**Project kick-off: standard-size digital servo, 15 kg class**

Builders of radio-controlled models and small robots want more torque from the servo opening they already have. We will make a metal-geared digital servo for them, 100,000 a year, assembled and tested on our own line.

**Ratings**
- 15 kgf cm (1.47 N m) at 6 V; peak 20 kgf cm (1.96 N m) at 7.4 V. Both are stall torques, held for seconds. A quarter of the rated torque must hold continuously.
- 60 degrees in 0.19 s at 6 V, unloaded.
- 180 degrees of commanded travel.
- Payload: 15 kg hung 10 mm out on the user's horn. Most users pull on a horn of 20 to 25 mm.

**What it fits**
- Panel opening 41 x 20.5 mm, entered from the front with the lead attached.
- Panel screws on 48.5 x 10 mm, with rubber bushes that need 4.4 mm holes.
- Horns with the 25-tooth, 5.9 mm spline and an M3 centre screw.
- Receivers with the keyed JR three-way plug at 2.54 mm pitch, on a 300 mm lead. Supply 6 to 7.4 V; position set by pulses of 500 to 2,500 microseconds.

**Limits**
- No more than 30 mm deep behind the panel's front face, and 50 mm tall overall, output included.
- No more than 65 g with the lead.
- No more than 1 degree of play at the output with the motor held.

**Use**
- Outdoors, with splashes, rain and dust.
- Linkages jam. A stalled servo must protect itself from burning out, and a fault that drives it past its travel must not damage its position sensing.
- It need not hold position without power.
- Users replace stripped gears, so the case must open and close with a screwdriver.

Processes and suppliers are open. Please come back with a layout, the load cases and an honest verdict on each point above.

The designer's answer:

**What the horn and the panel ask for**

Three load cases size the servo. At the 1.96 N m peak the gears and pins see their largest forces. With 15 kg at 10 mm the output carries 147 N sideways. On a 25 mm horn the rated torque is only 59 N.

The opening leaves a body of about 40 x 20 mm. I take 40.6 x 20.2 mm at its widest, drafted 0.5 degrees from there.

**Four stages folded onto two pins**

I choose a brushed motor of 17.1 x 22.8 mm that stalls at 11.4 mN m and 2.7 A on 6 V, and runs at 12,500 rpm. With 65% assumed for the train, 1.47 N m needs at least 1470 / (11.4 x 0.65) = 198:1. The teeth give 52/10 x 51/11 x 36/10 x 26/10 = 226:1.

Three stages would be simpler. With 2.6:1 kept for the heavy last mesh, the other two would need 9.3:1 each. That is a 93-tooth wheel, 28 mm across at module 0.3, in a room 17.6 mm wide. Four stages in one row fail too: their centres add up to 11.2 + 3 x 9.3 = 39.1 mm, and the case is 38.0 mm inside at the gears.

So the train folds back on itself. Gears 1 and 3 turn separately on a centre pin, and gear 2 turns on an end pin directly above the motor. The motor pinion runs inside a hollow post that carries the end pin, and gear 2 has a hollow hub that covers this post.

The motor stands upright. Lying down, it would take 28 mm with shaft and tail, where only 24 mm are free beside the potentiometer under the output, and the train would need a right-angle stage.

**Teeth, from brass to hardened steel**

At 90% a mesh, peak torque is 0.84 N m on gear 3, 0.26 on gear 2 and 0.06 on gear 1. The modules follow: 0.3, 0.3, 0.4 and 0.6.

The motor pinion and first wheel are brass C360. The second and third wheels and the three compound-gear pinions are 42CrMo4, hardened to 48 HRC. The output gear is stainless 17-4PH, since its end stands in the rain. All are turned and hobbed.

Brass would be cheaper to cut for the second wheel and the output gear too, but it yields at 310 MPa. Peak torque brings the output wheel's roots to an estimated 410 MPa and the second wheel's to about 310. The output gear is cut in the annealed state and then aged at 480 °C to 40 HRC. That shrinks it by about 0.05%, or 0.005 mm across the bearing's seat, so the spline and the potentiometer's slot keep their size.

A compound gear in one piece leaves the hob no room to run out beside the wheel. I therefore turn one end of each pinion's blank smaller, hob it right through, and press the smaller end into a toothed hole in its wheel. The teeth carry the torque by their form.

**Pins that survive the last mesh**

At a tangent, the last mesh pushes with 1.96 N m / 8.09 mm = 242 N, and the third with 115 N. Both push gear 3 the same way. The upper end of the centre pin takes 242 x 5.0/9.55 + 115 x 8.05/9.55 = 224 N, or 225 N with the teeth's radial push, most of which cancels there.

Bending in the pin reaches about 665 N mm if the pinion adds no stiffness. A 2 mm pin sees 850 MPa and a 1.5 mm pin 2,000 MPa, so I use hardened 2 mm pins. The pinions run on them greased.

Brass bushes spread the load into the plastic. The centre bush, 5 x 2 mm, presses at 225 / (5 x 1.6) = 28 MPa.

**An output held at both ends**

Two 6 x 10 x 2.5 mm ball bearings carry the output gear. The upper one sits in the top cover. The lower one sits in a recess under the wheel, on a hollow post, which saves its height and puts it 1.7 mm from the middle of the mesh.

The potentiometer's shaft comes up through that post into a slot 0.03 mm tighter than its tang, so no motion is lost between them. The shaft's thinnest section, 5.25 mm round the M3 thread, sees 1960 / 25.4 = 77 MPa in torsion.

A flat lug on the gear meets two posts in the cover at about 100 degrees each way. That is outside the commanded 90 and inside the potentiometer's 220-degree track.

**Three mouldings, with the centres in one floor**

The motor goes in from below and the gears from above, so the middle case is open below and closed at its top by a 1.2 mm deck, on which the gears stand. A loose deck plate in a bucket would be one more piece to locate and hold.

All three case parts are injection moulded in PA6-GF30, which 100,000 a year supports. Die-cast aluminium would shed heat better, but it would double about 14 g of case and take the servo to some 71 g.

Every mesh has one gear on the centre pin, so that seat is the datum in both mouldings. The other seats keep within 0.06 mm of their true places from it. Six guides on the deck locate the top cover. Cores draw straight, so the room under the raised roof stays between the screw posts.

**Keeping water out of a 1.1 mm wall**

A 0.5 mm O-ring seals each seam. A groove with two lips does not fit: 1.1 - 0.45 - 0.62 leaves 0.03 mm for the inner lip. The ring lies instead in a rebate behind one outer lip. The deck closes the upper rebate from inside, and two beads on the bottom cover close the lower one along 21 mm of each long side. At 0.38 mm deep, the rebate squeezes the ring by 24%.

The output shaft and each case screw have rings of their own. The lead passes through a rubber grommet.

**Current, wires and the stalled motor**

The board lies flat beside the motor. Its bridge is laid out for 3.5 A. A shunt measures the current; the controller caps it at about 3.2 A, sums its square over time and cuts the drive before the winding overheats. A thermistor gives the starting temperature.

Three wires go to the potentiometer, two to the motor and three to the plug. None crosses a moving joint.

**Building and opening it**

1. Press the bushes into deck and cover, the pinions into their wheels, the motor pinion onto its shaft, and the bearings into output gear and cover. The shaft's O-ring goes into the cover ahead of its bearing.
2. Slide gear 1 under the roof of the post and push the centre pin home.
3. Fit the motor from below and screw it to the deck from above; screw the potentiometer in from below.
4. Fit the end pin, gear 2, the output gear and gear 3; grease them, lay the upper seam ring in the top cover and lower it.
5. Turn the servo over and fit the lower seam ring. Solder the potentiometer's leads to the board outside the case, set the board with its lead on its ledges, solder the motor's leads and fit the bottom cover.
6. Drive four 2 x 30 mm screws through the whole stack.

For repair, the same four screws free the top cover. The upper gears lift out, and gear 1 slides out once the centre pin is drawn.

**Check against the brief**

- **Rated torque:** the motor gives 11.4 x 226 x 0.65 = 1.67 N m at 6 V. I estimate 305 MPa at the output wheel's root notches against a yield of 1,170. To be tested.
- **Peak torque:** 3.2 A gives 1.98 N m. The output wheel's roots then reach an estimated 410 MPa against a yield of 1,170, and the second wheel's about 310 and the third's, the most loaded for their size, about 510 against more than 1,000. To be tested.
- **Continuous quarter torque:** about 0.6 A, or 0.6² x 2.2 = 0.8 W in the winding. To be tested.
- **Speed:** 0.18 s per 60 degrees before drag. To be tested.
- **Travel:** met by the mechanism, whose stops leave 200 degrees for the 180; commanding it rests on the software, to be tested with the pulse range.
- **Payload, 15 kg at 10 mm:** missed. The upper bearing takes 147 x 11.85/7.3 = 239 N before the gear's share, against a static rating of about 220 N. Rated torque on a 20 to 25 mm horn stays within it. At peak torque on a 25 mm horn the lower bearing can see about 250 N. Both bearings must go up to a size whose static rating covers the payload and the gear's push together; the room in the cover's boss, the metal left under the output wheel's teeth, and a longer stop lug, since its posts must stand back to let the larger bearing in, have to be worked out.
- **Opening:** to be tested. The body passes on nominal sizes: the bevels under the tab roots measure 40.93 mm in 41, and the width is 20.3 mm in 20.5 with the label. A moulding can stray by more than that 0.07 mm, so the bevels must be cut back. The lead end has to hook in first, and the rubber boot, 3.3 mm proud, must bend past a panel of usual thickness.
- **Panel screws, horn and plug:** met, with 4.4 mm holes on 48.5 x 10 mm, a 25-tooth 5.9 mm spline with M3 thread, and a keyed JR plug at 2.54 mm on a 300 mm lead.
- **Supply and pulse range:** to be tested; they rest on the board's circuit and the controller's software.
- **Depth and height:** met, 27.1 mm of the 30 and 44.3 mm of the 50.
- **Mass:** 57 g estimated with the lead; to be weighed.
- **Play:** missed, about 1.2 degrees estimated. The bores and bearings give more of it than the teeth. The pinions' bores must be honed after hardening and pressing to sit closer on their pins, and the shaft and the hollow post must fill their bearings more closely, yet still slide out of them for repair; the fits that bring the sum under 1 degree, and centres true enough that the teeth do not then bind, have to be worked out.
- **Splashes, rain and dust:** to be tested. The seam rings' squeeze is only 0.12 mm, less than moulded faces commonly stray, and the middle of the shaft's ring lies only 0.1 mm from the journal's lead-in. A thicker cord in deeper rebates, and more journal above the shaft's ring, have to be worked out. I gauge rebates and rims and leak-test samples.
- **Jammed linkage:** to be tested. Protection rests on the controller, since there is no fuse.
- **Overtravel:** to be tested. At full stall the lug presses its post at about 100 MPa, near the strength of damp nylon. Lug and posts need a larger face, or the posts metal inserts, to keep the potentiometer off its end.
- **Repair with a screwdriver:** met for the case, which four PH0 screws open and close. Spare gears must come with their pinion or bearing pressed in; the motor pinion comes only with the motor, which is soldered.
- **Holding without power:** not asked; there is no brake.
- **100,000 a year on our own line:** not shown; cycle times for pressing and soldering, and the end-of-line test, are still to be planned.

The model that follows still has the small bearings and the loose bores. Both hold up its release, since each misses a figure in the brief.

design.py (build123d, millimetres) builds the pieces and their assembly, and ends with product, the parts list, where each made piece names the folder of its shop programs. Its other words: bodies: what moves as one, the first standing still; joins: how the copies of a body hold; joints: a tree, each at 0 in the pose drawn; couples: gears, screws, belts and cables; cables: drawn only; order: each copy with the way it comes from, and how far; show: about six seconds of the product at work; yearly: how many are made in a year; spec: the ratings, loads, sizes and flows of such a product; drives: what moves each axis; tools: tool points with their payload; tolerances: datums, sizes and fits that matter, by piece. Part 1 of 2:

FILE: design.py
"""Standard-size digital servo, 15 kgf cm, with four metal gear stages in a three-piece case."""

import math
from typing import NamedTuple

from build123d import *


# Case, outside. Heights count from the underside; the case is widest at the lower seam.
LENGTH, WIDTH, CORNER_R = 40.6, 20.2, 1.2
DRAFT = 0.5
LOWER_SEAM, UPPER_SEAM, SHOULDER_Z, ROOF_Z = 5.6, 26.6, 36.1, 38.6
EDGE_R, SEAM_BREAK, SOLE_R = 0.25, 0.15, 0.6
RELIEF_X, RELIEF_Y, RELIEF_H, RELIEF_R = 15.7, 5.5, 1.5, 2.0
ROOF_FOOT_R, ROOF_FOOT_X = 9.55, 16.7
ROOF_TOP_R, ROOF_TOP_X, ROOF_CORNER_R = 9.35, 14.5, 0.9
BOSS_STEPS, BOSS_DRAFT = ((13.8, 39.6), (11.3, 40.2)), 4  # diameter and top of each step
GROOVE_X, GROOVE_W, GROOVE_DEPTH, GROOVE_BOW_R, GROOVE_BLEND_R = 1.3, 1.0, 0.3, 2.8, 0.8
TAB_SPAN, TAB_W, TAB_Z, TAB_T, TAB_CORNER_R, TAB_ROOT = 54.2, 18.4, 27.1, 2.5, 0.3, 0.4
MOUNT_PITCH, MOUNT_D, MOUNT_SLOT = (48.5, 10.0), 4.4, 2.6  # standard servo mounting pattern
GUSSET_T, GUSSET_H = 1.1, 2.5
LABEL_T = 0.1
TOP_LABEL, TOP_LABEL_X, TOP_LABEL_R = (10.4, 16.6), 8.3, 0.8
SIDE_LABEL, SIDE_LABEL_R = (37.8, 19.8), 0.2

# Axes, in a row along the case
OUTPUT_X = -10.2
CENTRE_X = OUTPUT_X + 11.2
MOTOR_X = CENTRE_X + 9.3  # the end pin stands over the motor
TRAVEL, STOP_ANGLE = 90, 100  # commanded and hard limit each way


class Gear(NamedTuple):
    teeth: int
    module: float
    shift: float
    backlash: float  # what its teeth are thinned by
    topping: float = 0.0  # what its tips are turned down by

    @property
    def tip_d(self):
        return self.module * (self.teeth + 2 + 2 * self.shift) - self.topping

    @property
    def root_d(self):
        return self.module * (self.teeth - 2.5 + 2 * self.shift)


# Gear train, 226:1. Each steel pinion's topped teeth are pressed into a toothed hole in its wheel, so that the hob can run out
PRESSURE_ANGLE = 20
MOTOR_PINION, WHEEL_1 = Gear(10, 0.3, 0.35, 0.03), Gear(52, 0.3, -0.35, 0.04)
PINION_1, WHEEL_2 = Gear(11, 0.3, 0.4, 0.03), Gear(51, 0.3, -0.4, 0.03)
PINION_2, WHEEL_3 = Gear(10, 0.4, 0.45, 0), Gear(36, 0.4, -0.19, 0.04)
PINION_3, OUTPUT_WHEEL = Gear(10, 0.6, 0.45, 0.04, 0.04), Gear(26, 0.6, 0.3, 0, 0.1)
SEAT_1, SEAT_2, SEAT_3 = (3.0, 3.6), (3.6, 4.4), (5.7, 6.6)  # pilot and outer diameter of the toothed holes
SEAT_TIGHT, TOOTH_BREAK, LEAD_IN = 0.02, 0.1, 0.3
GEAR_BORE = 2.03  # too small to grind, so reamed with room for the quench and the press
WHEEL_1_Z, WHEEL_1_W, PINION_1_W = 27.85, 0.7, 1.85
WHEEL_2_Z, WHEEL_2_W, PINION_2_W = 28.8, 1.3, 2.5
HUB_2_D, HUB_2_H, CUP_D, CUP_WEB = 10.3, 5.0, 8.8, 1.5
WHEEL_3_W, PINION_3_W, DISH_D, DISH_DEPTH = 2.0, 3.8, 7.8, 0.8  # the centre bush dips into the third wheel's dish
THRUST, END_PLAY = 0.1, 0.2  # a pinion stands out of its wheel as a thrust face
MOTOR_PINION_W, MOTOR_PINION_BORE = 1.5, 1.45
GEAR_1_Z = WHEEL_1_Z - THRUST
GEAR_2_Z = WHEEL_2_Z + HUB_2_H - CUP_WEB - THRUST
GEAR_3_Z = WHEEL_1_Z + WHEEL_1_W + PINION_1_W
WHEEL_3_Z = GEAR_3_Z + PINION_3_W
GEAR_3_TOP = WHEEL_3_Z + WHEEL_3_W - DISH_DEPTH + THRUST

# Gear pins, on which the hardened pinions run greased, and the pins' knurled bushes
PIN_D, CENTRE_PIN_L, END_PIN_L, PIN_CHAMFER = 2.0, 11.0, 7.3, 0.15
END_PIN_Z, END_PIN_SEAT_D = 30.3, 1.99  # a push fit, so that the pin stands upright for the cover
PIN_BUSH, CENTRE_BUSH = (6.0, 1.2), (5.0, 2.0)  # diameter and length; the long one takes both meshes of gear 3
BUSH_BORE, BUSH_TIGHT, BUSH_WALL, BUSH_PAD = 2.01, 0.06, 1.1, 0.5
DECK_BUSH_Z = GEAR_1_Z - PIN_BUSH[1]
CENTRE_BUSH_Z = GEAR_3_TOP + END_PLAY
END_BUSH_Z = WHEEL_2_Z + HUB_2_H + PINION_2_W + END_PLAY

# Output gear and its bearings
SPLINE_TEETH, SPLINE_D, SPLINE_L, SPLINE_TOP, SPLINE_CHAMFER = 25, 5.9, 4.0, 44.3, 0.5  # 25T standard servo spline
SPLINE_ROOT_D, SPLINE_CREST, SPLINE_FLOOR = 5.3, 0.1, 0.05  # straight V flanks, with a land at the tip and at the root
SPLINE_RELIEF = (5.25, 0.5)  # diameter and width of the broach's chip room, inside the boss
HORN_THREAD, HORN_PITCH, HORN_THREAD_L, HORN_DRILL_L, HORN_MOUTH_D = 3.0, 0.5, 5.5, 7.0, 3.6  # M3 horn screw
BEARING_BORE, BEARING_D, BEARING_W = 6.0, 10.0, 2.5  # MR106
INNER_RING_D, OUTER_RING_BORE, CAGE_SET = 7.2, 8.8, 0.3
JOURNAL_D, SHAFT_D, NECK_D, UPPER_BEARING_Z = 5.98, 6.5, 6.7, 36.5
OUTPUT_Z, OUTPUT_HUB_D, OUTPUT_HUB_H, OUTPUT_W = 29.2, 12.0, 0.75, 3.95
RING_LEAD_L, RING_LEAD_ANGLE = 0.35, 20  # the journal's lead-in for the shaft ring, ISO 3601-2
BEARING_SEAT_D, COVER_SEAT_D, BEARING_RELIEF = 9.99, 9.93, 0.2  # turned in the gear, moulded in the top cover
SLOT_W, SLOT_L, SLOT_DEPTH = 1.97, 4.4, 2.4  # tight on the potentiometer's tang, so that no motion is lost
LUG_R, LUG_W, LUG_H, LUG_ROOT_R = 7.2, 2.0, 2.05, 2.5  # the stop, flat so that it does not crush its posts
OUTPUT_FACE = OUTPUT_HUB_H + OUTPUT_W
LUG_TOP = OUTPUT_FACE + LUG_H
OUTPUT_SHOULDER = UPPER_BEARING_Z - END_PLAY - OUTPUT_Z
OUTPUT_L = SPLINE_TOP - OUTPUT_Z
SPLINE_FOOT = OUTPUT_L - SPLINE_L
JOURNAL_TOP = SPLINE_FOOT - SPLINE_RELIEF[1]
DRILL_POINT = 140

# Motor
MOTOR_Z, MOTOR_D, MOTOR_L, MOTOR_EDGE_R = 26.0, 17.1, 22.8, 0.6
MOTOR_BOSS, MOTOR_TAIL = (6.15, 1.6), (4.7, 2.0)  # diameter and height
MOTOR_SHAFT_D, MOTOR_SHAFT_L, MOTOR_SCREW_PITCH, MOTOR_THREAD_L = 1.5, 3.2, 10.2, 2.5
MOTOR_TAG, MOTOR_TAG_PITCH = (1.8, 0.3, 1.5), 12.1
ARMATURE_D, ARMATURE_L, AIR_GAP, COMMUTATOR = 12.0, 12.0, 0.25, (3.5, 3.5)

# Potentiometer
POT_Z, POT_SIZE, POT_CORNER_R, POT_BOSS = 25.8, (11.0, 9.0, 4.8), 1.0, (5.0, 1.0)
POT_SHAFT_D, POT_TANG_T, POT_TANG_L, POT_ROTOR = 3.0, 2.0, 2.0, (7.0, 1.5)
POT_LUG, POT_LUG_X, POT_LUG_PITCH = (0.3, 1.0, 2.5), -4.5, 2.5
POT_EAR_W, POT_EAR_T, POT_SCREW_Y = 3.8, 1.0, 6.35
POT_BACK_Z = POT_Z - POT_SIZE[2]


class Screw(NamedTuple):
    d: float
    pitch: float
    length: float
    head_d: float
    head_h: float
    pilot: float
    clear: float


CASE_SCREW = Screw(2.0, 0.63, 30.0, 3.5, 0.9, 1.7, 2.1)
MOTOR_SCREW = Screw(2.0, 0.4, 3.0, 3.0, 0.6, 2.0, 2.2)
POT_SCREW = Screw(1.7, 0.53, 5.0, 3.4, 1.0, 1.45, 2.0)
CASE_SCREW_PITCH, CASE_SCREW_Z, CASE_PILOT_L, CASE_THREAD_L = (35.5, 15.1), RELIEF_H + CASE_SCREW.head_h, 7.5, 8.0
MOTOR_SCREW_Z = MOTOR_Z + MOTOR_SCREW.length - MOTOR_SCREW.d  # spot-faced, so that one diameter of thread engages

# Case, inside
WALL, TOP_WALL, BOTTOM_WALL, FLOOR, DECK_Z, INSIDE_R = 1.2, 1.1, 1.6, 1.2, 27.2, 0.3
DECK_R, RIB_ROOT_R, POST_ROOT_R = WALL / 2, 0.7, 0.9  # the middle case's inside corners: under the deck, and up the wall
FIT, ROOM, MOTOR_ROOM = 0.05, 0.2, 0.15  # moulded faces that locate, and that only pass
SCREW_POST_R, SCREW_WAIST_Z, TOP_POST_R, BOTTOM_POST_R, BACKING_Z = 1.8, 16.0, 1.9, 2.3, 2.8
GUIDE_T, GUIDE_Z, GUIDE_FIT, SIDE_GUIDE_X, SIDE_GUIDE_L, END_GUIDE_L = 1.2, 28.3, 0.01, 12.4, 5.4, 8.0  # locate the top cover
OUTPUT_POST_BORE, POST_RIB, POST_RIB_Z = 3.3, 1.0, 28.0
END_POST_D, END_POST_Z, END_POST_FLAT, PINION_ROOM, PINION_ROOM_Z = 8.2, 30.6, 1.1, (4.8, 4.5), 29.5
PARTITION_T, PARTITION_Z, PARTITION_ARC = 0.9, 11.0, 45
RIB_T, RIB_REACH, SIDE_RIB_X, END_RIB_Y = 1.0, 1.5, -0.4, 3.2  # ledges that the board lies on
TONGUE_REACH, TONGUE_Z = 0.9, 6.0  # the side ribs go on through the board's notches
END_PROP_Y, BOARD_PLAY = (4.0, 5.1), 0.1  # props in the bottom cover keep the board on its ledges
POT_POST_W, POT_CHEEK = 3.6, (8.6, 1.0, 2.8)  # the posts take the ears, and a cheek at each flank keys the body
STOP_POST_T, STOP_POST_Z, SHAFT_HOLE_D = 3.0, 34.3, 6.2

# Seals
SEAM_CORD, SEAM_GROOVE, SEAM_RING_R = 0.5, (0.62, 0.38), 1.2
SEAM_LIP = 0.45  # each seam ring is stretched round the four screw posts, in a rebate behind this lip
BEAD_X, BEAD_INSET, BEAD_H = (-14.5, 6.5), 1.12, 0.3  # the bottom cover's beads close the lower rebate from inside
SHAFT_CORD, SHAFT_RING_SEAT = 0.6, (6.95, 0.7)
SCREW_CORD, SCREW_RING_SEAT = 0.5, (2.8, 0.65)  # the case screws pass inside the seam rings, so each has its own

# Board, wires and lead
BOARD_X, BOARD_W, BOARD_T, BOARD_Z, BOARD_NOTCH, BOARD_R = (-18.6, 1.4), 17.4, 0.8, 7.6, (-15.2, 5.0), 0.8
BOARD_KEY_W, BOARD_KEY_Y = 1.2, 7.9  # the notches for the tongues
BOARD_TOP = BOARD_Z + BOARD_T
LEAD_D, POT_WIRE_D, MOTOR_WIRE_D = 1.3, 0.8, 1.0
LEAD_Z = 3.4  # the lead leaves low in the output end, so that the servo hooks into a standard 41 x 20.5 opening
LEAD_HOLE_D, LEAD_HOLE_AT, LEAD_HOLE_PITCH = 0.9, (-11.0, 3.8), 2.2
POT_HOLE_D, POT_HOLE_X, POT_HOLE_PITCH = 0.6, -17.0, 1.7
POT_FOLD_X = -8.0  # the potentiometer's leads reach the board outside the case, and fold back here
MOTOR_PAD_X, MOTOR_PAD_Y = -0.3, 2.4
NOTCH_W, NOTCH_Z, GROMMET_LIP, FLANGE_W, FLANGE_Z = 5.2, 2.1, 0.8, 7.2, (1.3, 5.0)
BOOT_L, BOOT_ROOT, BOOT_TIP = 2.5, (5.8, 3.0), (5.2, 2.6)
GROMMET_SQUEEZE, GROMMET_GRIP = 0.25, 0.2  # on each side of the neck, and across each wire
INSULATOR_T, INSULATOR_CUT = 0.25, 2.8
COIL_AT, COIL_R, COIL_TURNS, COIL_PITCH = (2.0, 12.8, 15.0), 5.5, 4.25, 1.35
LEAD_BEND_R = 5.3
PLUG_SIZE, PLUG_PITCH, PLUG_KEY, PLUG_WAY = (7.9, 14.0, 2.6), 2.54, 0.7, 1.7  # JR servo plug
PLUG_AT = (COIL_AT[0] + COIL_R + COIL_TURNS * COIL_PITCH + PLUG_SIZE[2] / 2, 14.4, PLUG_SIZE[1])

UP = (Align.CENTER, Align.CENTER, Align.MIN)
DOWN = (Align.CENTER, Align.CENTER, Align.MAX)


def lean(height, angle=DRAFT):
    return height * math.tan(math.radians(angle))


def level(z):
    return Plane.XY.offset(z)


def polar(radius, angle):
    return radius * math.cos(math.radians(angle)), radius * math.sin(math.radians(angle))


def corners(pitch):
    return [(sx * pitch[0] / 2, sy * pitch[1] / 2) for sx in (-1, 1) for sy in (-1, 1)]


TOP_INSET = lean(UPPER_SEAM - LOWER_SEAM)
LOWER_RING_INSET = SEAM_LIP + SEAM_GROOVE[0] / 2  # of the cord, from the widest outline
UPPER_RING_INSET = TOP_INSET + LOWER_RING_INSET
LEAD_HOLES = [(LEAD_HOLE_AT[0] + k * LEAD_HOLE_PITCH, LEAD_HOLE_AT[1]) for k in (-1, 0, 1)]  # signal, supply, ground
POT_HOLES = [(POT_HOLE_X, k * POT_HOLE_PITCH) for k in (-1, 0, 1)]
MOTOR_SCREWS = [(MOTOR_X, side * MOTOR_SCREW_PITCH / 2) for side in (-1, 1)]
POT_SCREWS = [(OUTPUT_X, side * POT_SCREW_Y) for side in (-1, 1)]
SIDE_RIBS = [Location((SIDE_RIB_X, side * WIDTH / 2), -90 * side) for side in (-1, 1)]  # on the outer wall, x inward
END_RIBS = [Location((-LENGTH / 2, side * END_RIB_Y)) for side in (-1, 1)]
TOP_BUSHES = [(CENTRE_X, CENTRE_BUSH_Z, CENTRE_BUSH), (MOTOR_X, END_BUSH_Z, PIN_BUSH)]


# Features and sketches that several pieces share


def drafted(sketch, height, angle=DRAFT):
    """A sketch drawn up (or down, if height is negative) that narrows on its way; a negative angle widens it."""
    way = Vector(0, 0, math.copysign(1, height))
    solids = []
    for region in sketch.faces():
        with BuildPart() as prism:
            extrude(region, abs(height), dir=way)
            sides = [face for face in prism.faces() if abs(face.normal_at().Z) < 0.5]
            draft(sides, Plane(region.center(), z_dir=way), angle)
        solids.append(prism.solid())
    return solids


def footprint(z, inset=0.0):
    """The case's outline, set in from its widest."""
    with BuildSketch(level(z)) as plan:
        RectangleRounded(LENGTH - 2 * inset, WIDTH - 2 * inset, max(CORNER_R - inset, EDGE_R))
    return plan.sketch


def room_plan(z, inset, post_r, root_r=2 * INSIDE_R):
    """The room inside the wall, between the four screw posts."""
    with BuildSketch(level(z)) as plan:
        Rectangle(LENGTH - 2 * inset, WIDTH - 2 * inset)
        with Locations(*corners([pitch + 2 * post_r for pitch in CASE_SCREW_PITCH])):
            RectangleRounded(4 * post_r, 4 * post_r, post_r, mode=Mode.SUBTRACT)
        at_wall = plan.vertices().filter_by(lambda v: min(LENGTH / 2 - abs(v.X), WIDTH / 2 - abs(v.Y)) < inset + FIT)
        fillet(at_wall, root_r)
    return plan.sketch


def rib_plan(z, spots, reach):
    """Ribs that stand in from the wall."""
    with BuildSketch(level(z)) as plan, Locations(*spots):
        Rectangle(WALL + reach, RIB_T, align=(Align.MIN, Align.CENTER))
    return plan.sketch


def roof_plan(z, radius, end_x):
    """The raised roof: round about the output, square at the far end."""
    with BuildSketch(level(z)) as plan:
        with BuildLine():
            Polyline((OUTPUT_X, radius), (end_x, radius), (end_x, -radius), (OUTPUT_X, -radius))
            ThreePointArc((OUTPUT_X, -radius), (OUTPUT_X - radius, 0), (OUTPUT_X, radius))
        make_face()
        fillet(plan.vertices().group_by(Axis.X)[-1], ROOF_CORNER_R)
    return plan.sketch


def roof_groove():
    """The groove across the roof, which bows round the centre pin."""
    with BuildSketch(level(ROOF_Z)) as plan:
        for side, mode in ((1, Mode.ADD), (-1, Mode.SUBTRACT)):
            edge_x, bow_r = GROOVE_X - side * GROOVE_W / 2, GROOVE_BOW_R + side * GROOVE_W / 2
            with BuildSketch(mode=mode) as bank:
                with Locations((edge_x, 0)):
                    Rectangle(LENGTH, 2 * WIDTH, align=(Align.MIN, Align.CENTER))
                with Locations((GROOVE_X + GROOVE_W / 4, 0)):
                    Circle(bow_r)
                blends = bank.vertices().filter_by_position(Axis.Y, -WIDTH / 2, WIDTH / 2)
                fillet(blends.filter_by(lambda v: abs(v.X - edge_x) < 0.01), GROOVE_BLEND_R - side * GROOVE_W / 2)
        Rectangle(LENGTH / 2, WIDTH, mode=Mode.INTERSECT)
    return plan.sketch


def seam_rebate(z, inset, post_r):
    """The seat of a seam ring: open to the inside along the walls, and a groove round the screw posts."""
    half = SEAM_GROOVE[0] / 2
    inner = (LENGTH - 2 * (inset + half), WIDTH - 2 * (inset + half))
    post = [(size - pitch) / 2 + post_r + FIT for size, pitch in zip(inner, CASE_SCREW_PITCH)]
    with BuildSketch(level(z)) as plan:
        RectangleRounded(LENGTH - 2 * (inset - half), WIDTH - 2 * (inset - half), SEAM_RING_R + half)
        with GridLocations(inner[0] - post[0], inner[1] - post[1], 2, 2):
            RectangleRounded(*post, SEAM_RING_R - half, mode=Mode.SUBTRACT)
    return plan.sketch


def tooth_plan(gear, root_d=None, tip_d=None, thinner=0.0):
    """Involute teeth, each flank an arc, one tooth on +x."""
    alpha, pitch_d, step = math.radians(PRESSURE_ANGLE), gear.module * gear.teeth, 360 / gear.teeth
    root, tip, base = (root_d or gear.root_d) / 2, (tip_d or gear.tip_d) / 2, pitch_d * math.cos(alpha) / 2
    thickness = gear.module * (math.pi / 2 + 2 * gear.shift * math.tan(alpha)) - gear.backlash - thinner
    foot = max(root, base)

    def flank(radius, side):
        roll = math.acos(min(base / radius, 1))
        return polar(radius, side * math.degrees(thickness / pitch_d + math.tan(alpha) - alpha - math.tan(roll) + roll))

    with BuildLine() as tooth:
        for side in (-1, 1):
            ThreePointArc(flank(foot, side), flank((foot + tip) / 2, side), flank(tip, side))
            if foot > root:
                Line(flank(root, side), flank(foot, side))
        ThreePointArc(flank(tip, -1), (tip, 0), flank(tip, 1))
        ThreePointArc(flank(root, 1), polar(root, step / 2), Vector(flank(root, -1)).rotate(Axis.Z, step))
    with BuildSketch() as plan:
        make_face([edge.rotate(Axis.Z, k * step) for k in range(gear.teeth) for edge in tooth.edges()])
    return plan.sketch


def seat_plan(pinion, seat):
    """The toothed hole that grips a pinion's topped teeth."""
    return tooth_plan(pinion, *seat, thinner=SEAT_TIGHT / 2)


def spline_corners():
    """The spline's outline, four corners to a tooth, from the root before the first."""
    pitch, tip, root = 360 / SPLINE_TEETH, SPLINE_D / 2, SPLINE_ROOT_D / 2
    crest, foot = math.degrees(SPLINE_CREST / SPLINE_D), pitch / 2 - math.degrees(SPLINE_FLOOR / SPLINE_ROOT_D)
    tooth = ((root, -foot), (tip, -crest), (tip, crest), (root, foot))
    return [polar(radius, k * pitch + angle) for k in range(SPLINE_TEETH) for radius, angle in tooth]


def half_section(points):
    """The half section of a round piece, from (diameter, z) corners."""
    with BuildSketch(Plane.XZ) as section:
        with BuildLine():
            Polyline([(d / 2, z) for d, z in points], close=True)
        make_face()
    return section.sketch


def rim(d, z0, z1, below=TOOTH_BREAK, above=TOOTH_BREAK, inside=False):
    """The corners of a turned diameter, or of a bore, with a chamfer at each end."""
    flare = 2 if inside else -2
    lower = [(d + flare * below, z0), (d, z0 + below)] if below else [(d, z0)]
    return lower + ([(d, z1 - above), (d + flare * above, z1)] if above else [(d, z1)])


def drill_point(d):
    return d / 2 / math.tan(math.radians(DRILL_POINT / 2))


# Case


def top_cover_room():
    """What the core forms in the top cover: the room for the gears, and the seats."""
    ceiling, boss_top = ROOF_Z - WALL, BOSS_STEPS[-1][1]
    with BuildPart() as room:
        add(drafted(room_plan(UPPER_SEAM, TOP_INSET + TOP_WALL, TOP_POST_R), SHOULDER_Z - WALL - UPPER_SEAM))
        fillet(room.edges().group_by(Axis.Z)[-1], INSIDE_R)
        # The room under the raised roof keeps inside the screw posts, so that the core draws
        between_posts = drafted(room.faces().sort_by(Axis.Z)[-1], ROOF_Z - SHOULDER_Z + WALL)
        with BuildPart():
            loft([roof_plan(SHOULDER_Z - WALL, ROOF_FOOT_R - WALL, ROOF_FOOT_X - WALL / 2),
                  roof_plan(ceiling, ROOF_TOP_R - WALL, ROOF_TOP_X - WALL / 2)], ruled=True)
            add(between_posts, mode=Mode.INTERSECT)
        fillet(room.edges().group_by(Axis.Z)[-1], INSIDE_R)
        # Bosses for the bearing and the bushes
        with Locations((OUTPUT_X, 0, UPPER_BEARING_Z)):
            Cone(BEARING_D / 2 + WALL - FIT, BEARING_D / 2 + WALL, ceiling - UPPER_BEARING_Z, align=UP, mode=Mode.SUBTRACT)
        for x, z, (d, _) in TOP_BUSHES:
            with Locations((x, 0, z + THRUST)):
                Cone(d / 2 + BUSH_WALL - FIT, d / 2 + BUSH_WALL, ceiling - z, align=UP, mode=Mode.SUBTRACT)
        # Two posts that the stop lug meets, clear of the bearing's way in and of the third wheel
        with BuildSketch(level(STOP_POST_Z), mode=Mode.PRIVATE) as posts:
            for side in (-1, 1):
                with Locations(Location((OUTPUT_X, 0), 180 - side * STOP_ANGLE)), Locations((0, -side * (LUG_W + STOP_POST_T) / 2)):
                    Rectangle(WIDTH, STOP_POST_T, align=(Align.MIN, Align.CENTER))
            for x, d in ((OUTPUT_X, BEARING_D), (CENTRE_X, WHEEL_3.tip_d)):
                with Locations((x, 0)):
                    Circle(d / 2 + LEAD_IN + FIT, mode=Mode.SUBTRACT)
        add(drafted(posts.sketch, ceiling - STOP_POST_Z, -2 * DRAFT), mode=Mode.SUBTRACT)
        # Bearing seat, relief for the inner ring, O-ring seat and shaft hole
        seat_top, ring_top = UPPER_BEARING_Z + BEARING_W, UPPER_BEARING_Z + BEARING_W + SHAFT_RING_SEAT[1]
        seat = [(0, UPPER_BEARING_Z), (COVER_SEAT_D + 2 * LEAD_IN, UPPER_BEARING_Z), (COVER_SEAT_D, UPPER_BEARING_Z + LEAD_IN),
                (COVER_SEAT_D, seat_top), (OUTER_RING_BORE, seat_top), (OUTER_RING_BORE - 2 * THRUST, seat_top + THRUST),
                (SHAFT_RING_SEAT[0], seat_top + THRUST), (SHAFT_RING_SEAT[0], ring_top), (SHAFT_HOLE_D, ring_top),
                (SHAFT_HOLE_D, boss_top), (0, boss_top)]
        revolve(Pos(OUTPUT_X, 0) * half_section(seat), Axis((OUTPUT_X, 0, 0), (0, 0, 1)))
        for x, z, (d, length) in TOP_BUSHES:
            with Locations((x, 0, z)):
                Cylinder((d - BUSH_TIGHT) / 2, length, align=UP)
        # Pilot holes, and the seam ring's rebate, which the deck's spigot closes
        with Locations(level(UPPER_SEAM)), Locations(*corners(CASE_SCREW_PITCH)):
            Cylinder(CASE_SCREW.pilot / 2, CASE_PILOT_L, align=UP)
        extrude(seam_rebate(UPPER_SEAM, UPPER_RING_INSET, TOP_POST_R), SEAM_GROOVE[1])
    return room.part


def mounting_tabs():
    """Both tabs, with their slotted holes."""
    with BuildPart() as tabs:
        with BuildSketch(level(TAB_Z)) as plan:
            Rectangle(TAB_SPAN, TAB_W)
            with Locations(*corners(MOUNT_PITCH)):
                Circle(MOUNT_D / 2, mode=Mode.SUBTRACT)
            with Locations(*corners((TAB_SPAN, MOUNT_PITCH[1]))):
                Rectangle(TAB_SPAN - MOUNT_PITCH[0], MOUNT_SLOT, mode=Mode.SUBTRACT)
            fillet(plan.vertices().filter_by(lambda v: abs(v.X) > MOUNT_PITCH[0] / 2), TAB_CORNER_R)
        extrude(amount=TAB_T)
        fillet(tabs.edges().group_by(Axis.Z)[-1], TAB_CORNER_R / 2)
    return tabs.part


def make_top_cover():
    end_x, tab_top = LENGTH / 2 - TOP_INSET, TAB_Z + TAB_T
    with BuildPart() as cover:
        add(drafted(footprint(UPPER_SEAM, TOP_INSET), SHOULDER_Z - UPPER_SEAM))
        fillet(cover.edges().group_by(Axis.Z)[-1], EDGE_R / 2)
        # Raised roof, its groove and the label's recess
        loft([roof_plan(SHOULDER_Z, ROOF_FOOT_R, ROOF_FOOT_X), roof_plan(ROOF_Z, ROOF_TOP_R, ROOF_TOP_X)], ruled=True)
        fillet(cover.edges().group_by(Axis.Z)[-1], EDGE_R)
        extrude(roof_groove(), -GROOVE_DEPTH, mode=Mode.SUBTRACT)
        with BuildSketch(level(ROOF_Z)), Locations((TOP_LABEL_X, 0)):
            RectangleRounded(TOP_LABEL[0] + ROOM, TOP_LABEL[1] + ROOM, TOP_LABEL_R + ROOM / 2)
        extrude(amount=-LABEL_T, mode=Mode.SUBTRACT)
        # Stepped boss round the shaft
        foot = ROOF_Z
        for d, top in BOSS_STEPS:
            with Locations((OUTPUT_X, 0, foot)):
                Cone(d / 2, d / 2 - lean(top - foot, BOSS_DRAFT), top - foot, align=UP)
            fillet(cover.edges().group_by(Axis.Z)[-1], EDGE_R)
            foot = top
        add(mounting_tabs())
        # A gusset on each tab, and a bevel under its root
        with BuildSketch(Plane.XZ):
            toe, heel = TAB_SPAN / 2 - EDGE_R, end_x - EDGE_R
            Polygon((-toe, tab_top), (toe, tab_top), (heel, tab_top + GUSSET_H), (-heel, tab_top + GUSSET_H), align=None)
        extrude(amount=GUSSET_T / 2, both=True)
        with BuildSketch(Plane.XZ):
            toe, heel = end_x + TAB_ROOT - FIT, end_x - FIT
            Polygon((-toe, TAB_Z), (-heel, TAB_Z - TAB_ROOT), (heel, TAB_Z - TAB_ROOT), (toe, TAB_Z), align=None)
        extrude(amount=WIDTH / 2 - CORNER_R, both=True)
        add(top_cover_room(), mode=Mode.SUBTRACT)
    return cover.part


def partition_plan():
    """The wall that cradles the motor, at its free edge."""
    inner_r = MOTOR_D / 2 + ROOM + lean(MOTOR_Z - PARTITION_Z)
    with BuildSketch(level(PARTITION_Z)) as plan:
        with BuildLine():
            banks = []
            for radius, shift in ((inner_r, 0), (inner_r + PARTITION_T, PARTITION_T)):
                dx = polar(inner_r, PARTITION_ARC)[0] + shift
                x, y = MOTOR_X - dx, math.sqrt(radius**2 - dx**2)
                ThreePointArc((x, y), (MOTOR_X - radius, 0), (x, -y))
                banks.append((x, y))
            for side in (-1, 1):
                (x0, y0), (x1, y1) = banks
                Polyline((x0, side * y0), (x0, side * WIDTH / 2), (x1, side * WIDTH / 2), (x1, side * y1))
        make_face()
    return plan.sketch


def board_tongues():
    with BuildPart() as tongues:
        with BuildSketch(level(TONGUE_Z)), Locations(*SIDE_RIBS), Locations((WALL, 0)):
            RectangleRounded(2 * TONGUE_REACH, RIB_T, RIB_T / 2 - FIT)
        extrude(amount=BOARD_TOP - TONGUE_Z)
        chamfer(tongues.edges().group_by(Axis.Z)[0], LEAD_IN)
    return tongues.part


def potentiometer_seat():
    """Two screw posts above the ears, and two cheeks along the body's flanks."""
    flank_y, ear_z, (cheek_l, cheek_t, cheek_h) = POT_SIZE[1] / 2 + FIT, POT_BACK_Z + POT_EAR_T, POT_CHEEK
    with BuildPart() as seat:
        with BuildSketch(level(MOTOR_Z - cheek_h), mode=Mode.PRIVATE) as cheeks, Locations((OUTPUT_X, 0)):
            with GridLocations(0, 2 * flank_y + cheek_t, 1, 2):
                Rectangle(cheek_l, cheek_t)
        add(drafted(cheeks.sketch, cheek_h, -DRAFT))
        chamfer(seat.edges().group_by(Axis.Z)[0], LEAD_IN)
        with BuildSketch(level(ear_z), mode=Mode.PRIVATE) as posts, Locations((OUTPUT_X, 0)):
            with GridLocations(0, 2 * (flank_y + FIT + POT_POST_W), 1, 2):
                RectangleRounded(POT_POST_W, 2 * POT_POST_W, POT_POST_W / 4)
        add(drafted(posts.sketch, MOTOR_Z - ear_z, -DRAFT))
    return seat.part


def bush_pad():
    """It backs the floor of the bush's seat on one side of the partition, as the motor's face does on the other."""
    with BuildPart() as pad:
        with Locations((CENTRE_X, 0, MOTOR_Z)):
            Cone(PIN_BUSH[0] / 2, PIN_BUSH[0] / 2 + BUSH_PAD, BUSH_PAD, align=DOWN)
        with Locations((MOTOR_X, 0, MOTOR_Z)):
            Cylinder(MOTOR_D / 2 + PARTITION_T, BUSH_PAD, align=DOWN, mode=Mode.SUBTRACT)
    return pad.part


def motor_pocket():
    radius, depth = MOTOR_D / 2 + MOTOR_ROOM, MOTOR_Z - LOWER_SEAM
    with BuildPart() as pocket:
        with Locations((MOTOR_X, 0, LOWER_SEAM)):
            Cone(radius + lean(depth), radius, depth, align=UP)
        fillet(pocket.edges().group_by(Axis.Z)[-1], DECK_R)
    return pocket.part


def middle_case_room():
    """What the core forms in the middle case: the room under the deck, and the holes through it."""
    with BuildPart() as room:
        add(drafted(room_plan(LOWER_SEAM, WALL, SCREW_POST_R, POST_ROOT_R), MOTOR_Z - LOWER_SEAM))
        # The motor's partition, the board's four ledges and the potentiometer's seat, rounded into wall and deck
        add(drafted(partition_plan(), MOTOR_Z - PARTITION_Z, -DRAFT), mode=Mode.SUBTRACT)
        add(drafted(rib_plan(BOARD_TOP, SIDE_RIBS + END_RIBS, RIB_REACH), MOTOR_Z - BOARD_TOP, -DRAFT), mode=Mode.SUBTRACT)
        add(potentiometer_seat(), mode=Mode.SUBTRACT)
        upright = room.edges().filter_by(lambda edge: edge.bounding_box().size.Z > WALL and edge.bounding_box().min.Z > BOARD_Z)
        fillet(upright.filter_by(lambda edge: not edge.is_interior), RIB_ROOT_R)
        fillet(room.edges().group_by(Axis.Z)[-1], DECK_R)
        add(motor_pocket())
        add(bush_pad(), mode=Mode.SUBTRACT)
        add(board_tongues(), mode=Mode.SUBTRACT)
        with Locations(level(POT_BACK_Z)), Locations(*POT_SCREWS):
            Cylinder(POT_SCREW.pilot / 2, POT_SCREW.length + WALL / 2, align=UP)
        with Locations((OUTPUT_X, 0, MOTOR_Z)):
            Cylinder((POT_BOSS[0] + FIT) / 2, POT_Z + POT_BOSS[1] + ROOM - MOTOR_Z, align=UP)
            Cylinder(OUTPUT_POST_BORE / 2, OUTPUT_Z + BEARING_W - THRUST - MOTOR_Z, align=UP)
        extrude(seam_rebate(LOWER_SEAM, LOWER_RING_INSET, SCREW_POST_R), SEAM_GROOVE[1])
        # Motor pilot, room for its pinion, and its screw holes
        pilot_top = MOTOR_Z + MOTOR_BOSS[1] + THRUST
        with Locations((MOTOR_X, 0, MOTOR_Z)):
            Cylinder((MOTOR_BOSS[0] + FIT) / 2, pilot_top - MOTOR_Z, align=UP)
            Cone((MOTOR_BOSS[0] + FIT) / 2 + LEAD_IN, (MOTOR_BOSS[0] + FIT) / 2, LEAD_IN, align=UP)
        with Locations((MOTOR_X, 0, pilot_top)):
            Cone(PINION_ROOM[0] / 2, PINION_ROOM[1] / 2, PINION_ROOM_Z - pilot_top, align=UP)
        with Locations(level(MOTOR_Z)), Locations(*MOTOR_SCREWS):
            Cylinder(MOTOR_SCREW.clear / 2, MOTOR_SCREW_Z - MOTOR_Z, align=UP)
    return room.part


def grommet_notch(grow=0.0):
    """The notch in the bottom cover's end wall, open to the lower seam."""
    height = LOWER_SEAM - NOTCH_Z + 2 * grow
    with BuildSketch(Plane.YZ) as plan, Locations((0, LOWER_SEAM + grow)):
        Trapezoid(NOTCH_W + 2 * (grow + lean(height, 3)), height, 90 - 3, rotation=180, align=(Align.CENTER, Align.MIN))
    return plan.sketch


def screw_holes(z, way):
    """Half of each case screw's hole; it narrows to the waist, where the two mould pins meet."""
    height = abs(z - SCREW_WAIST_Z)
    radii = (CASE_SCREW.clear / 2 + lean(height), CASE_SCREW.clear / 2)
    with BuildPart() as holes, Locations(level(z)), Locations(*corners(CASE_SCREW_PITCH)):
        Cone(*(radii if way == UP else radii[::-1]), height, align=way)
    return holes.part


def make_middle_case():
    post_top = OUTPUT_Z + BEARING_W - THRUST
    with BuildPart() as case:
        add(drafted(footprint(LOWER_SEAM), UPPER_SEAM - LOWER_SEAM))
        chamfer(case.edges().group_by(Axis.Z)[-1], SEAM_BREAK)
        # The deck stands up as a spigot in the top cover; six guides reach past it and set the cover without play
        extrude(room_plan(UPPER_SEAM, TOP_INSET + TOP_WALL + FIT, TOP_POST_R + ROOM), DECK_Z - UPPER_SEAM)
        chamfer(case.edges().group_by(Axis.Z)[-1], LEAD_IN)
        inset = TOP_INSET + TOP_WALL + GUIDE_FIT
        with BuildSketch(level(UPPER_SEAM), mode=Mode.PRIVATE) as guides:
            with GridLocations(2 * SIDE_GUIDE_X, WIDTH - 2 * inset - GUIDE_T, 2, 2):
                Rectangle(SIDE_GUIDE_L, GUIDE_T)
            with GridLocations(LENGTH - 2 * inset - GUIDE_T, 0, 2, 1):
                Rectangle(GUIDE_T, END_GUIDE_L)
        add(drafted(guides.sketch, GUIDE_Z - UPPER_SEAM))
        chamfer(case.edges().group_by(Axis.Z)[-1], LEAD_IN)
        # Output post: a shoulder, cut back for gear 1, two ribs and the bearing's journal
        with BuildSketch(level(DECK_Z), mode=Mode.PRIVATE) as shoulder, Locations((OUTPUT_X, 0)):
            Circle(INNER_RING_D / 2 + FIT)
            with Locations((BEARING_BORE / 2 + FIT / 2, 0)):
                Rectangle(BEARING_D, BEARING_D, align=(Align.MIN, Align.CENTER), mode=Mode.SUBTRACT)
        add(drafted(shoulder.sketch, OUTPUT_Z - DECK_Z))
        with BuildSketch(level(DECK_Z), mode=Mode.PRIVATE) as ribs, Locations((OUTPUT_X, 0)):
            SlotOverall(WIDTH - 3 * WALL, POST_RIB, rotation=90)
        add(drafted(ribs.sketch, POST_RIB_Z - DECK_Z, 2 * DRAFT))
        with Locations((OUTPUT_X, 0, OUTPUT_Z)):
            Cylinder(JOURNAL_D / 2, post_top - OUTPUT_Z, align=UP)
        chamfer(case.edges().group_by(Axis.Z)[-1], LEAD_IN)
        # Boss for the centre pin's bush
        with Locations((CENTRE_X, 0, DECK_Z)):
            Cone(PIN_BUSH[0] / 2 + BUSH_WALL, PIN_BUSH[0] / 2 + BUSH_WALL - FIT, GEAR_1_Z - THRUST - DECK_Z, align=UP)
        with Locations((CENTRE_X, 0, DECK_BUSH_Z)):
            Cylinder((PIN_BUSH[0] - BUSH_TIGHT) / 2, PIN_BUSH[1], align=UP, mode=Mode.SUBTRACT)
        # End post: a hood over the motor pinion, open to gear 1, that carries the end pin
        with BuildSketch(level(DECK_Z), mode=Mode.PRIVATE) as hood:
            with Locations((MOTOR_X, 0)):
                Circle(END_POST_D / 2)
            with Locations((MOTOR_X - END_POST_FLAT, 0)):
                Rectangle(END_POST_D, 2 * END_POST_D, align=(Align.MAX, Align.CENTER), mode=Mode.SUBTRACT)
            with Locations(*MOTOR_SCREWS):
                Circle(MOTOR_SCREW.head_d / 2 + 2 * FIT, mode=Mode.SUBTRACT)
        add(drafted(hood.sketch, END_POST_Z - DECK_Z, 2 * DRAFT))
        with Locations((MOTOR_X, 0, PINION_ROOM_Z)):
            Cone(PINION_ROOM[1] / 2, PINION_ROOM[1] / 2 - FIT, GEAR_2_Z - PINION_ROOM_Z, align=UP)
        with Locations((MOTOR_X, 0, END_PIN_Z)):
            Cylinder(END_PIN_SEAT_D / 2, GEAR_2_Z - END_PIN_Z, align=UP, mode=Mode.SUBTRACT)
        with Locations((MOTOR_X, 0, GEAR_2_Z)):
            Cone(END_PIN_SEAT_D / 2, PIN_D / 2 + LEAD_IN, LEAD_IN, align=DOWN, mode=Mode.SUBTRACT)
        with Locations(level(MOTOR_SCREW_Z)), Locations(*MOTOR_SCREWS):
            Cylinder(MOTOR_SCREW.head_d / 2 + 2 * FIT, DECK_Z - MOTOR_SCREW_Z, align=UP, mode=Mode.SUBTRACT)
        add(middle_case_room(), mode=Mode.SUBTRACT)
        for z, way in ((LOWER_SEAM, UP), (DECK_Z, DOWN)):
            add(screw_holes(z, way), mode=Mode.SUBTRACT)
    return case.part


def reliefs(z, grow=0.0):
    """The four corners that are stepped back for the screw heads."""
    size = 2 * (LENGTH / 2 - RELIEF_X)
    with BuildSketch(level(z)) as plan, Locations(*corners((2 * RELIEF_X + size, 2 * RELIEF_Y + size))):
        RectangleRounded(size + 2 * grow, size + 2 * grow, RELIEF_R + grow)
    return plan.sketch


def board_props():
    """They rise into the middle case, set the cover by its walls, posts and tongues, and keep the board on its ledges."""
    top, side_x, inset = BOARD_Z - BOARD_PLAY, SIDE_RIB_X - RIB_T - 2 * FIT, WALL + 2 * FIT
    with BuildPart() as props:
        with BuildSketch(level(top), mode=Mode.PRIVATE) as plan:
            with Locations((side_x, 0)), GridLocations(0, WIDTH - 2 * inset - RIB_REACH, 1, 2):
                Rectangle(RIB_T, RIB_REACH)
            with Locations((inset - LENGTH / 2, 0)), GridLocations(0, sum(END_PROP_Y), 1, 2):
                Rectangle(RIB_REACH, END_PROP_Y[1] - END_PROP_Y[0], align=(Align.MIN, Align.CENTER))
        add(drafted(plan.sketch, FLOOR - top, -DRAFT))
        chamfer(props.edges().group_by(Axis.Z)[-1], LEAD_IN)
    return props.part


def seam_beads():
    """They stand on the long walls' rims, inside the lower seam ring."""
    with BuildPart() as beads:
        with BuildSketch(level(LOWER_SEAM), mode=Mode.PRIVATE) as plan, Locations((sum(BEAD_X) / 2, 0)):
            with GridLocations(0, WIDTH - BEAD_INSET - BOTTOM_WALL, 1, 2):
                Rectangle(BEAD_X[1] - BEAD_X[0], BOTTOM_WALL - BEAD_INSET)
        add(drafted(plan.sketch, BEAD_H, 4 * DRAFT))
    return beads.part


def bottom_cover_room():
    """What the core forms in the bottom cover."""
    with BuildPart() as room:
        add(drafted(room_plan(LOWER_SEAM, BOTTOM_WALL, BOTTOM_POST_R), FLOOR - LOWER_SEAM))
        fillet(room.edges().group_by(Axis.Z)[0], INSIDE_R)
        add(drafted(reliefs(BACKING_Z, WALL), -BACKING_Z, -2 * DRAFT), mode=Mode.SUBTRACT)
        # Room for the motor's can and tail bearing
        with Locations((MOTOR_X, 0, BACKING_Z)):
            Cone(MOTOR_D / 2 + ROOM, MOTOR_D / 2 + ROOM + lean(LOWER_SEAM - BACKING_Z), LOWER_SEAM - BACKING_Z, align=UP)
        with Locations((MOTOR_X, 0, MOTOR_Z - MOTOR_L - MOTOR_TAIL[1] - 2 * ROOM)):
            Cone(MOTOR_TAIL[0] / 2 + ROOM, MOTOR_TAIL[0] / 2 + 2 * ROOM, FLOOR, align=UP)
        ring_top = CASE_SCREW_Z + SCREW_RING_SEAT[1]
        with Locations(level(ring_top)), Locations(*corners(CASE_SCREW_PITCH)):
            Cone(CASE_SCREW.clear / 2, CASE_SCREW.clear / 2 + FIT, LOWER_SEAM - ring_top, align=UP)
    return room.part


def make_bottom_cover():
    with BuildPart() as cover:
        add(drafted(footprint(LOWER_SEAM), -LOWER_SEAM))
        chamfer(cover.edges().group_by(Axis.Z)[-1], SEAM_BREAK)
        add(drafted(reliefs(RELIEF_H), -RELIEF_H, -4 * DRAFT), mode=Mode.SUBTRACT)
        fillet(cover.edges().group_by(Axis.Z)[0], SOLE_R)
        with Locations(level(CASE_SCREW_Z)), Locations(*corners(CASE_SCREW_PITCH)):
            Cone(CASE_SCREW.head_d / 2 + 2 * FIT, CASE_SCREW.head_d / 2 + FIT, CASE_SCREW.head_h, align=DOWN, mode=Mode.SUBTRACT)
            Cylinder(SCREW_RING_SEAT[0] / 2, SCREW_RING_SEAT[1], align=UP, mode=Mode.SUBTRACT)
        add(bottom_cover_room(), mode=Mode.SUBTRACT)
        extrude(Pos(-LENGTH / 2, 0, 0) * grommet_notch(), BOTTOM_WALL + ROOM, dir=(1, 0, 0), mode=Mode.SUBTRACT)
        add(board_props())
        add(seam_beads())
    return cover.part


def make_label(size, radius):
    with BuildPart() as label:
        with BuildSketch():
            RectangleRounded(*size, radius)
        extrude(amount=LABEL_T)
    return label.part


def make_top_label():
    return make_label(TOP_LABEL, TOP_LABEL_R)


def make_side_label():
    return make_label(SIDE_LABEL, SIDE_LABEL_R)


# Gears. Each blank is a list of (diameter, z) corners, from its underside up.


def topped_blank(pinion, seat, seat_l, width):
    """A pinion with its seat below."""
    return rim(seat[1] + SEAT_TIGHT, 0, seat_l, LEAD_IN, 0) + rim(pinion.tip_d, seat_l, seat_l + width, 0)


MOTOR_PINION_BLANK = rim(MOTOR_PINION.tip_d, 0, MOTOR_PINION_W)
PINION_1_BLANK = topped_blank(PINION_1, SEAT_1, THRUST + WHEEL_1_W, PINION_1_W)
PINION_2_BLANK = topped_blank(PINION_2, SEAT_2, THRUST + CUP_WEB, PINION_2_W)
PINION_3_BLANK = topped_blank(PINION_3, SEAT_3, GEAR_3_TOP - WHEEL_3_Z, PINION_3_W)
WHEEL_1_BLANK = rim(WHEEL_1.tip_d, 0, WHEEL_1_W)
WHEEL_2_BLANK = rim(WHEEL_2.tip_d, 0, WHEEL_2_W, above=0) + rim(HUB_2_D, WHEEL_2_W, HUB_2_H, 0, LEAD_IN)
WHEEL_3_BLANK = rim(WHEEL_3.tip_d, 0, WHEEL_3_W)
OUTPUT_BLANK = (rim(OUTPUT_HUB_D, 0, OUTPUT_HUB_H, TOOTH_BREAK, 0) + rim(OUTPUT_WHEEL.tip_d, OUTPUT_HUB_H, OUTPUT_FACE)
                + rim(2 * LUG_R, OUTPUT_FACE, LUG_TOP, 0) + rim(SHAFT_D, LUG_TOP, OUTPUT_SHOULDER, 0, 0)
                + rim(JOURNAL_D, OUTPUT_SHOULDER, JOURNAL_TOP, 0, 0) + rim(SPLINE_D, JOURNAL_TOP + ROOM, OUTPUT_L, 0, SPLINE_CHAMFER))
RING_LEAD = [(JOURNAL_D, JOURNAL_TOP - RING_LEAD_L), (JOURNAL_D - 2 * lean(RING_LEAD_L, RING_LEAD_ANGLE), JOURNAL_TOP)]
OUTPUT_RECESS = [(BEARING_SEAT_D + 2 * LEAD_IN, 0), (BEARING_SEAT_D, LEAD_IN), (BEARING_SEAT_D, BEARING_W),
                 (OUTER_RING_BORE, BEARING_W), (OUTER_RING_BORE, BEARING_W + BEARING_RELIEF)]


def make_gear(gear, blank, bore, seat=None, mouth=(0, 0)):
    """A turned blank with its bore, teeth, and the toothed hole for a pinion; mouth is the bore's lead-in below and above."""
    height = blank[-1][1]
    with BuildPart() as part:
        revolve(half_section([*blank, *rim(bore, 0, height, *mouth, inside=True)[::-1]]), Axis.Z)
        extrude(tooth_plan(gear, tip_d=gear.tip_d + ROOM / 10), height, mode=Mode.INTERSECT)
        if seat:
            extrude(seat, height, mode=Mode.SUBTRACT)
    return part.part


def make_motor_pinion():
    return make_gear(MOTOR_PINION, MOTOR_PINION_BLANK, MOTOR_PINION_BORE)


def make_pinion_1():
    return make_gear(PINION_1, PINION_1_BLANK, GEAR_BORE, mouth=(0, LEAD_IN))


def make_pinion_2():
    return make_gear(PINION_2, PINION_2_BLANK, GEAR_BORE, mouth=(LEAD_IN, 0))


def make_pinion_3():
    return make_gear(PINION_3, PINION_3_BLANK, GEAR_BORE, mouth=(0, LEAD_IN))


def make_wheel_1():
    return make_gear(WHEEL_1, WHEEL_1_BLANK, SEAT_1[0] - ROOM, seat_plan(PINION_1, SEAT_1))


def make_wheel_2():
    with BuildPart() as wheel:
        add(make_gear(WHEEL_2, WHEEL_2_BLANK, SEAT_2[0] - ROOM, seat_plan(PINION_2, SEAT_2)))
        Cylinder(CUP_D / 2, HUB_2_H - CUP_WEB, align=UP, mode=Mode.SUBTRACT)
    return wheel.part


def make_wheel_3():
    with BuildPart() as wheel:
        add(make_gear(WHEEL_3, WHEEL_3_BLANK, SEAT_3[0] - ROOM, seat_plan(PINION_3, SEAT_3)))
        with Locations((0, 0, WHEEL_3_W)):
            Cylinder(DISH_D / 2, DISH_DEPTH, align=DOWN, mode=Mode.SUBTRACT)
    return wheel.part

def lug_plan():
    """The shaft's neck with the lug, which points to -x at mid travel and runs out past the teeth."""
    with BuildSketch() as plan:
        Circle(NECK_D / 2)
        Rectangle(OUTPUT_HUB_D, LUG_W, align=(Align.MAX, Align.CENTER))
        fillet(plan.vertices().filter_by_position(Axis.X, -NECK_D / 2, 0), LUG_ROOT_R)
    return plan.sketch


def make_output_gear():
    floor, tap_d = OUTPUT_RECESS[-1][1], HORN_THREAD - HORN_PITCH
    horn_hole = [(HORN_MOUTH_D, OUTPUT_L), (HORN_THREAD, OUTPUT_L - (HORN_MOUTH_D - HORN_THREAD) / 2),
                 (HORN_THREAD, OUTPUT_L - HORN_THREAD_L), (tap_d, OUTPUT_L - HORN_THREAD_L),
                 (tap_d, OUTPUT_L - HORN_DRILL_L), (0, OUTPUT_L - HORN_DRILL_L - drill_point(tap_d))]
    with BuildPart() as gear:
        revolve(half_section([*OUTPUT_BLANK, *horn_hole, (0, floor), *OUTPUT_RECESS[::-1]]), Axis.Z)
        extrude(tooth_plan(OUTPUT_WHEEL, tip_d=OUTPUT_WHEEL.tip_d + ROOM / 10), OUTPUT_L, mode=Mode.INTERSECT)
        # The spline, the chip room under it, and the lead-in that opens the shaft ring onto the journal
        with BuildSketch(level(OUTPUT_L)):
            Circle(SHAFT_D / 2)
            Polygon(*spline_corners(), align=None, mode=Mode.SUBTRACT)
        extrude(amount=-SPLINE_L, mode=Mode.SUBTRACT)
        neck = RING_LEAD + rim(SPLINE_RELIEF[0], JOURNAL_TOP, SPLINE_FOOT, 0, 0) + rim(SHAFT_D, SPLINE_FOOT, RING_LEAD[0][1], 0, 0)
        revolve(half_section(neck), Axis.Z, mode=Mode.SUBTRACT)
        with BuildSketch(level(floor)):
            SlotOverall(SLOT_L, SLOT_W)
        extrude(amount=SLOT_DEPTH, mode=Mode.SUBTRACT)
        # The collar is cut away but for the stop lug
        with BuildSketch(level(OUTPUT_FACE)):
            Circle(LUG_R + FIT)
            add(lug_plan(), mode=Mode.SUBTRACT)
        extrude(amount=LUG_H, mode=Mode.SUBTRACT)
    return gear.part


def bush_blank(size):
    return rim(size[0], 0, size[1], 0, LEAD_IN)


def make_bush(size):
    """Its mouth, with the pin's lead-in, lies below."""
    with BuildPart() as bush:
        revolve(half_section([*bush_blank(size), *rim(BUSH_BORE, 0, size[1], LEAD_IN, 0, inside=True)[::-1]]), Axis.Z)
    return bush.part


def make_pin_bush():
    return make_bush(PIN_BUSH)


def make_centre_bush():
    return make_bush(CENTRE_BUSH)


# Board, grommet and insulator


def board_plan():
    with BuildSketch() as plan:
        with Locations((BOARD_X[0], 0)):
            Rectangle(BOARD_X[1] - BOARD_X[0], BOARD_W, align=(Align.MIN, Align.CENTER))
        with Locations(*[(BOARD_NOTCH[0], side * (BOARD_NOTCH[1] + BOARD_W / 2)) for side in (-1, 1)]):
            Rectangle(BOARD_W, BOARD_W, align=(Align.MAX, Align.CENTER), mode=Mode.SUBTRACT)
        fillet(plan.vertices(), BOARD_R)
        with Locations((SIDE_RIB_X, 0)), GridLocations(0, 2 * BOARD_KEY_Y + BOARD_W, 1, 2):
            SlotOverall(BOARD_W, BOARD_KEY_W, rotation=90, mode=Mode.SUBTRACT)
    return plan.sketch


def make_control_board():
    with BuildPart() as board:
        extrude(board_plan(), BOARD_T)
        with Locations(*LEAD_HOLES):
            Hole(LEAD_HOLE_D / 2)
        with Locations(*POT_HOLES):
            Hole(POT_HOLE_D / 2)
    return board.part


def grommet_bore():
    """It follows the three joined wires, and grips them."""
    with BuildSketch(Plane.YZ) as plan:
        with GridLocations(LEAD_D, 0, 3, 1):
            Circle((LEAD_D - GROMMET_GRIP) / 2)
        Rectangle(2 * LEAD_D, LEAD_D / 2 - GROMMET_GRIP)
    return plan.sketch


def make_cable_grommet():
    """The lead runs along x; the origin lies on it, in the wall's outer face."""
    neck_l = BOTTOM_WALL + FIT
    with BuildPart() as grommet:
        extrude(Pos(0, 0, -LEAD_Z) * grommet_notch(GROMMET_SQUEEZE), neck_l, dir=(1, 0, 0))
        with BuildSketch(Plane.YZ.offset(neck_l), Plane.YZ.offset(-GROMMET_LIP)), Locations((0, FLANGE_Z[0] - LEAD_Z)):
            RectangleRounded(FLANGE_W, FLANGE_Z[1] - FLANGE_Z[0], EDGE_R, align=(Align.CENTER, Align.MIN))
        extrude(amount=GROMMET_LIP)
        for x, size in ((-GROMMET_LIP, BOOT_ROOT), (-GROMMET_LIP - BOOT_L, BOOT_TIP)):
            with BuildSketch(Plane.YZ.offset(x)):
                RectangleRounded(*size, GROMMET_LIP)
        loft(ruled=True)
        extrude(grommet_bore(), 2 * BOOT_L, both=True, mode=Mode.SUBTRACT)
    return grommet.part


def insulator_plan():
    with BuildSketch() as plan:
        Circle(MOTOR_D / 2 - ROOM)
        with Locations((-INSULATOR_CUT, 0)):
            Rectangle(MOTOR_D, MOTOR_D, align=(Align.MIN, Align.CENTER), mode=Mode.SUBTRACT)
        fillet(plan.vertices(), BOARD_R)
    return plan.sketch


def make_insulator():
    """Film on the motor's end, under its two wires."""
    with BuildPart() as film:
        extrude(insulator_plan(), INSULATOR_T)
    return film.part


# Bought parts


def make_motor_can():
    with BuildPart() as can:
        Cylinder(MOTOR_D / 2, MOTOR_L, align=DOWN)
        fillet(can.edges().group_by(Axis.Z)[-1], MOTOR_EDGE_R)
        Cylinder(MOTOR_BOSS[0] / 2, MOTOR_BOSS[1], align=UP)
        chamfer(can.edges().group_by(Axis.Z)[-1], ROOM)
        with Locations((0, 0, -MOTOR_L)):
            Cylinder(MOTOR_TAIL[0] / 2, MOTOR_TAIL[1], align=DOWN)
            with GridLocations(0, MOTOR_TAG_PITCH, 1, 2):
                Box(*MOTOR_TAG, align=DOWN)
        with GridLocations(0, MOTOR_SCREW_PITCH, 1, 2):
            Cylinder(MOTOR_SCREW.d / 2, MOTOR_THREAD_L, align=DOWN, mode=Mode.SUBTRACT)
        with Locations((0, 0, -MOTOR_L / 2)):
            Cylinder(ARMATURE_D / 2 + AIR_GAP, ARMATURE_L + COMMUTATOR[1] + 2 * AIR_GAP, mode=Mode.SUBTRACT)
        with Locations((0, 0, -MOTOR_L)):
            Cylinder((MOTOR_SHAFT_D + FIT) / 2, MOTOR_L + MOTOR_BOSS[1], align=UP, mode=Mode.SUBTRACT)
    return can.part


def make_motor_rotor():
    joint_z = (COMMUTATOR[1] - ARMATURE_L - MOTOR_L) / 2
    with BuildPart() as rotor:
        with Locations((0, 0, -MOTOR_L)):
            Cylinder(MOTOR_SHAFT_D / 2, MOTOR_L + MOTOR_SHAFT_L, align=UP)
        chamfer(rotor.edges().group_by(Axis.Z)[-1], PIN_CHAMFER)
        with Locations((0, 0, joint_z)):
            Cylinder(ARMATURE_D / 2, ARMATURE_L, align=UP)
            Cylinder(COMMUTATOR[0] / 2, COMMUTATOR[1], align=DOWN)
    return rotor.part


def make_potentiometer_body():
    with BuildPart() as body:
        with BuildSketch():
            RectangleRounded(*POT_SIZE[:2], POT_CORNER_R)
        extrude(amount=-POT_SIZE[2])
        chamfer(body.edges().group_by(Axis.Z)[-1], LEAD_IN)
        Cylinder(POT_BOSS[0] / 2, POT_BOSS[1], align=UP)
        chamfer(body.edges().group_by(Axis.Z)[-1], LEAD_IN)
        with BuildSketch(level(-POT_SIZE[2])):
            SlotCenterToCenter(2 * POT_SCREW_Y, POT_EAR_W, rotation=90)
            with GridLocations(0, 2 * POT_SCREW_Y, 1, 2):
                Circle(POT_SCREW.clear / 2, mode=Mode.SUBTRACT)
        extrude(amount=POT_EAR_T)
        with Locations((POT_LUG_X, 0, -POT_SIZE[2])), GridLocations(0, POT_LUG_PITCH, 1, 3):
            Box(*POT_LUG, align=DOWN)
        with Locations((0, 0, -POT_SIZE[2] / 2)):
            Cylinder(POT_ROTOR[0] / 2 + ROOM, POT_ROTOR[1] + 2 * FIT, mode=Mode.SUBTRACT)
            Cylinder((POT_SHAFT_D + FIT) / 2, POT_SIZE[2], align=UP, mode=Mode.SUBTRACT)
    return body.part


def make_potentiometer_shaft():
    tang_z = OUTPUT_Z + OUTPUT_RECESS[-1][1] - POT_Z
    with BuildPart() as shaft:
        with Locations((0, 0, -POT_SIZE[2] / 2)):
            Cylinder(POT_ROTOR[0] / 2, POT_ROTOR[1])
            Cylinder(POT_SHAFT_D / 2, POT_SIZE[2] / 2 + tang_z + POT_TANG_L, align=UP)
        with Locations((0, 0, tang_z - ROOM)), GridLocations(0, POT_TANG_T + POT_SHAFT_D, 1, 2):
            Box(POT_SHAFT_D, POT_SHAFT_D, 2 * POT_TANG_L, align=UP, mode=Mode.SUBTRACT)
        chamfer(shaft.edges().group_by(Axis.Z)[-1], LEAD_IN)
    return shaft.part
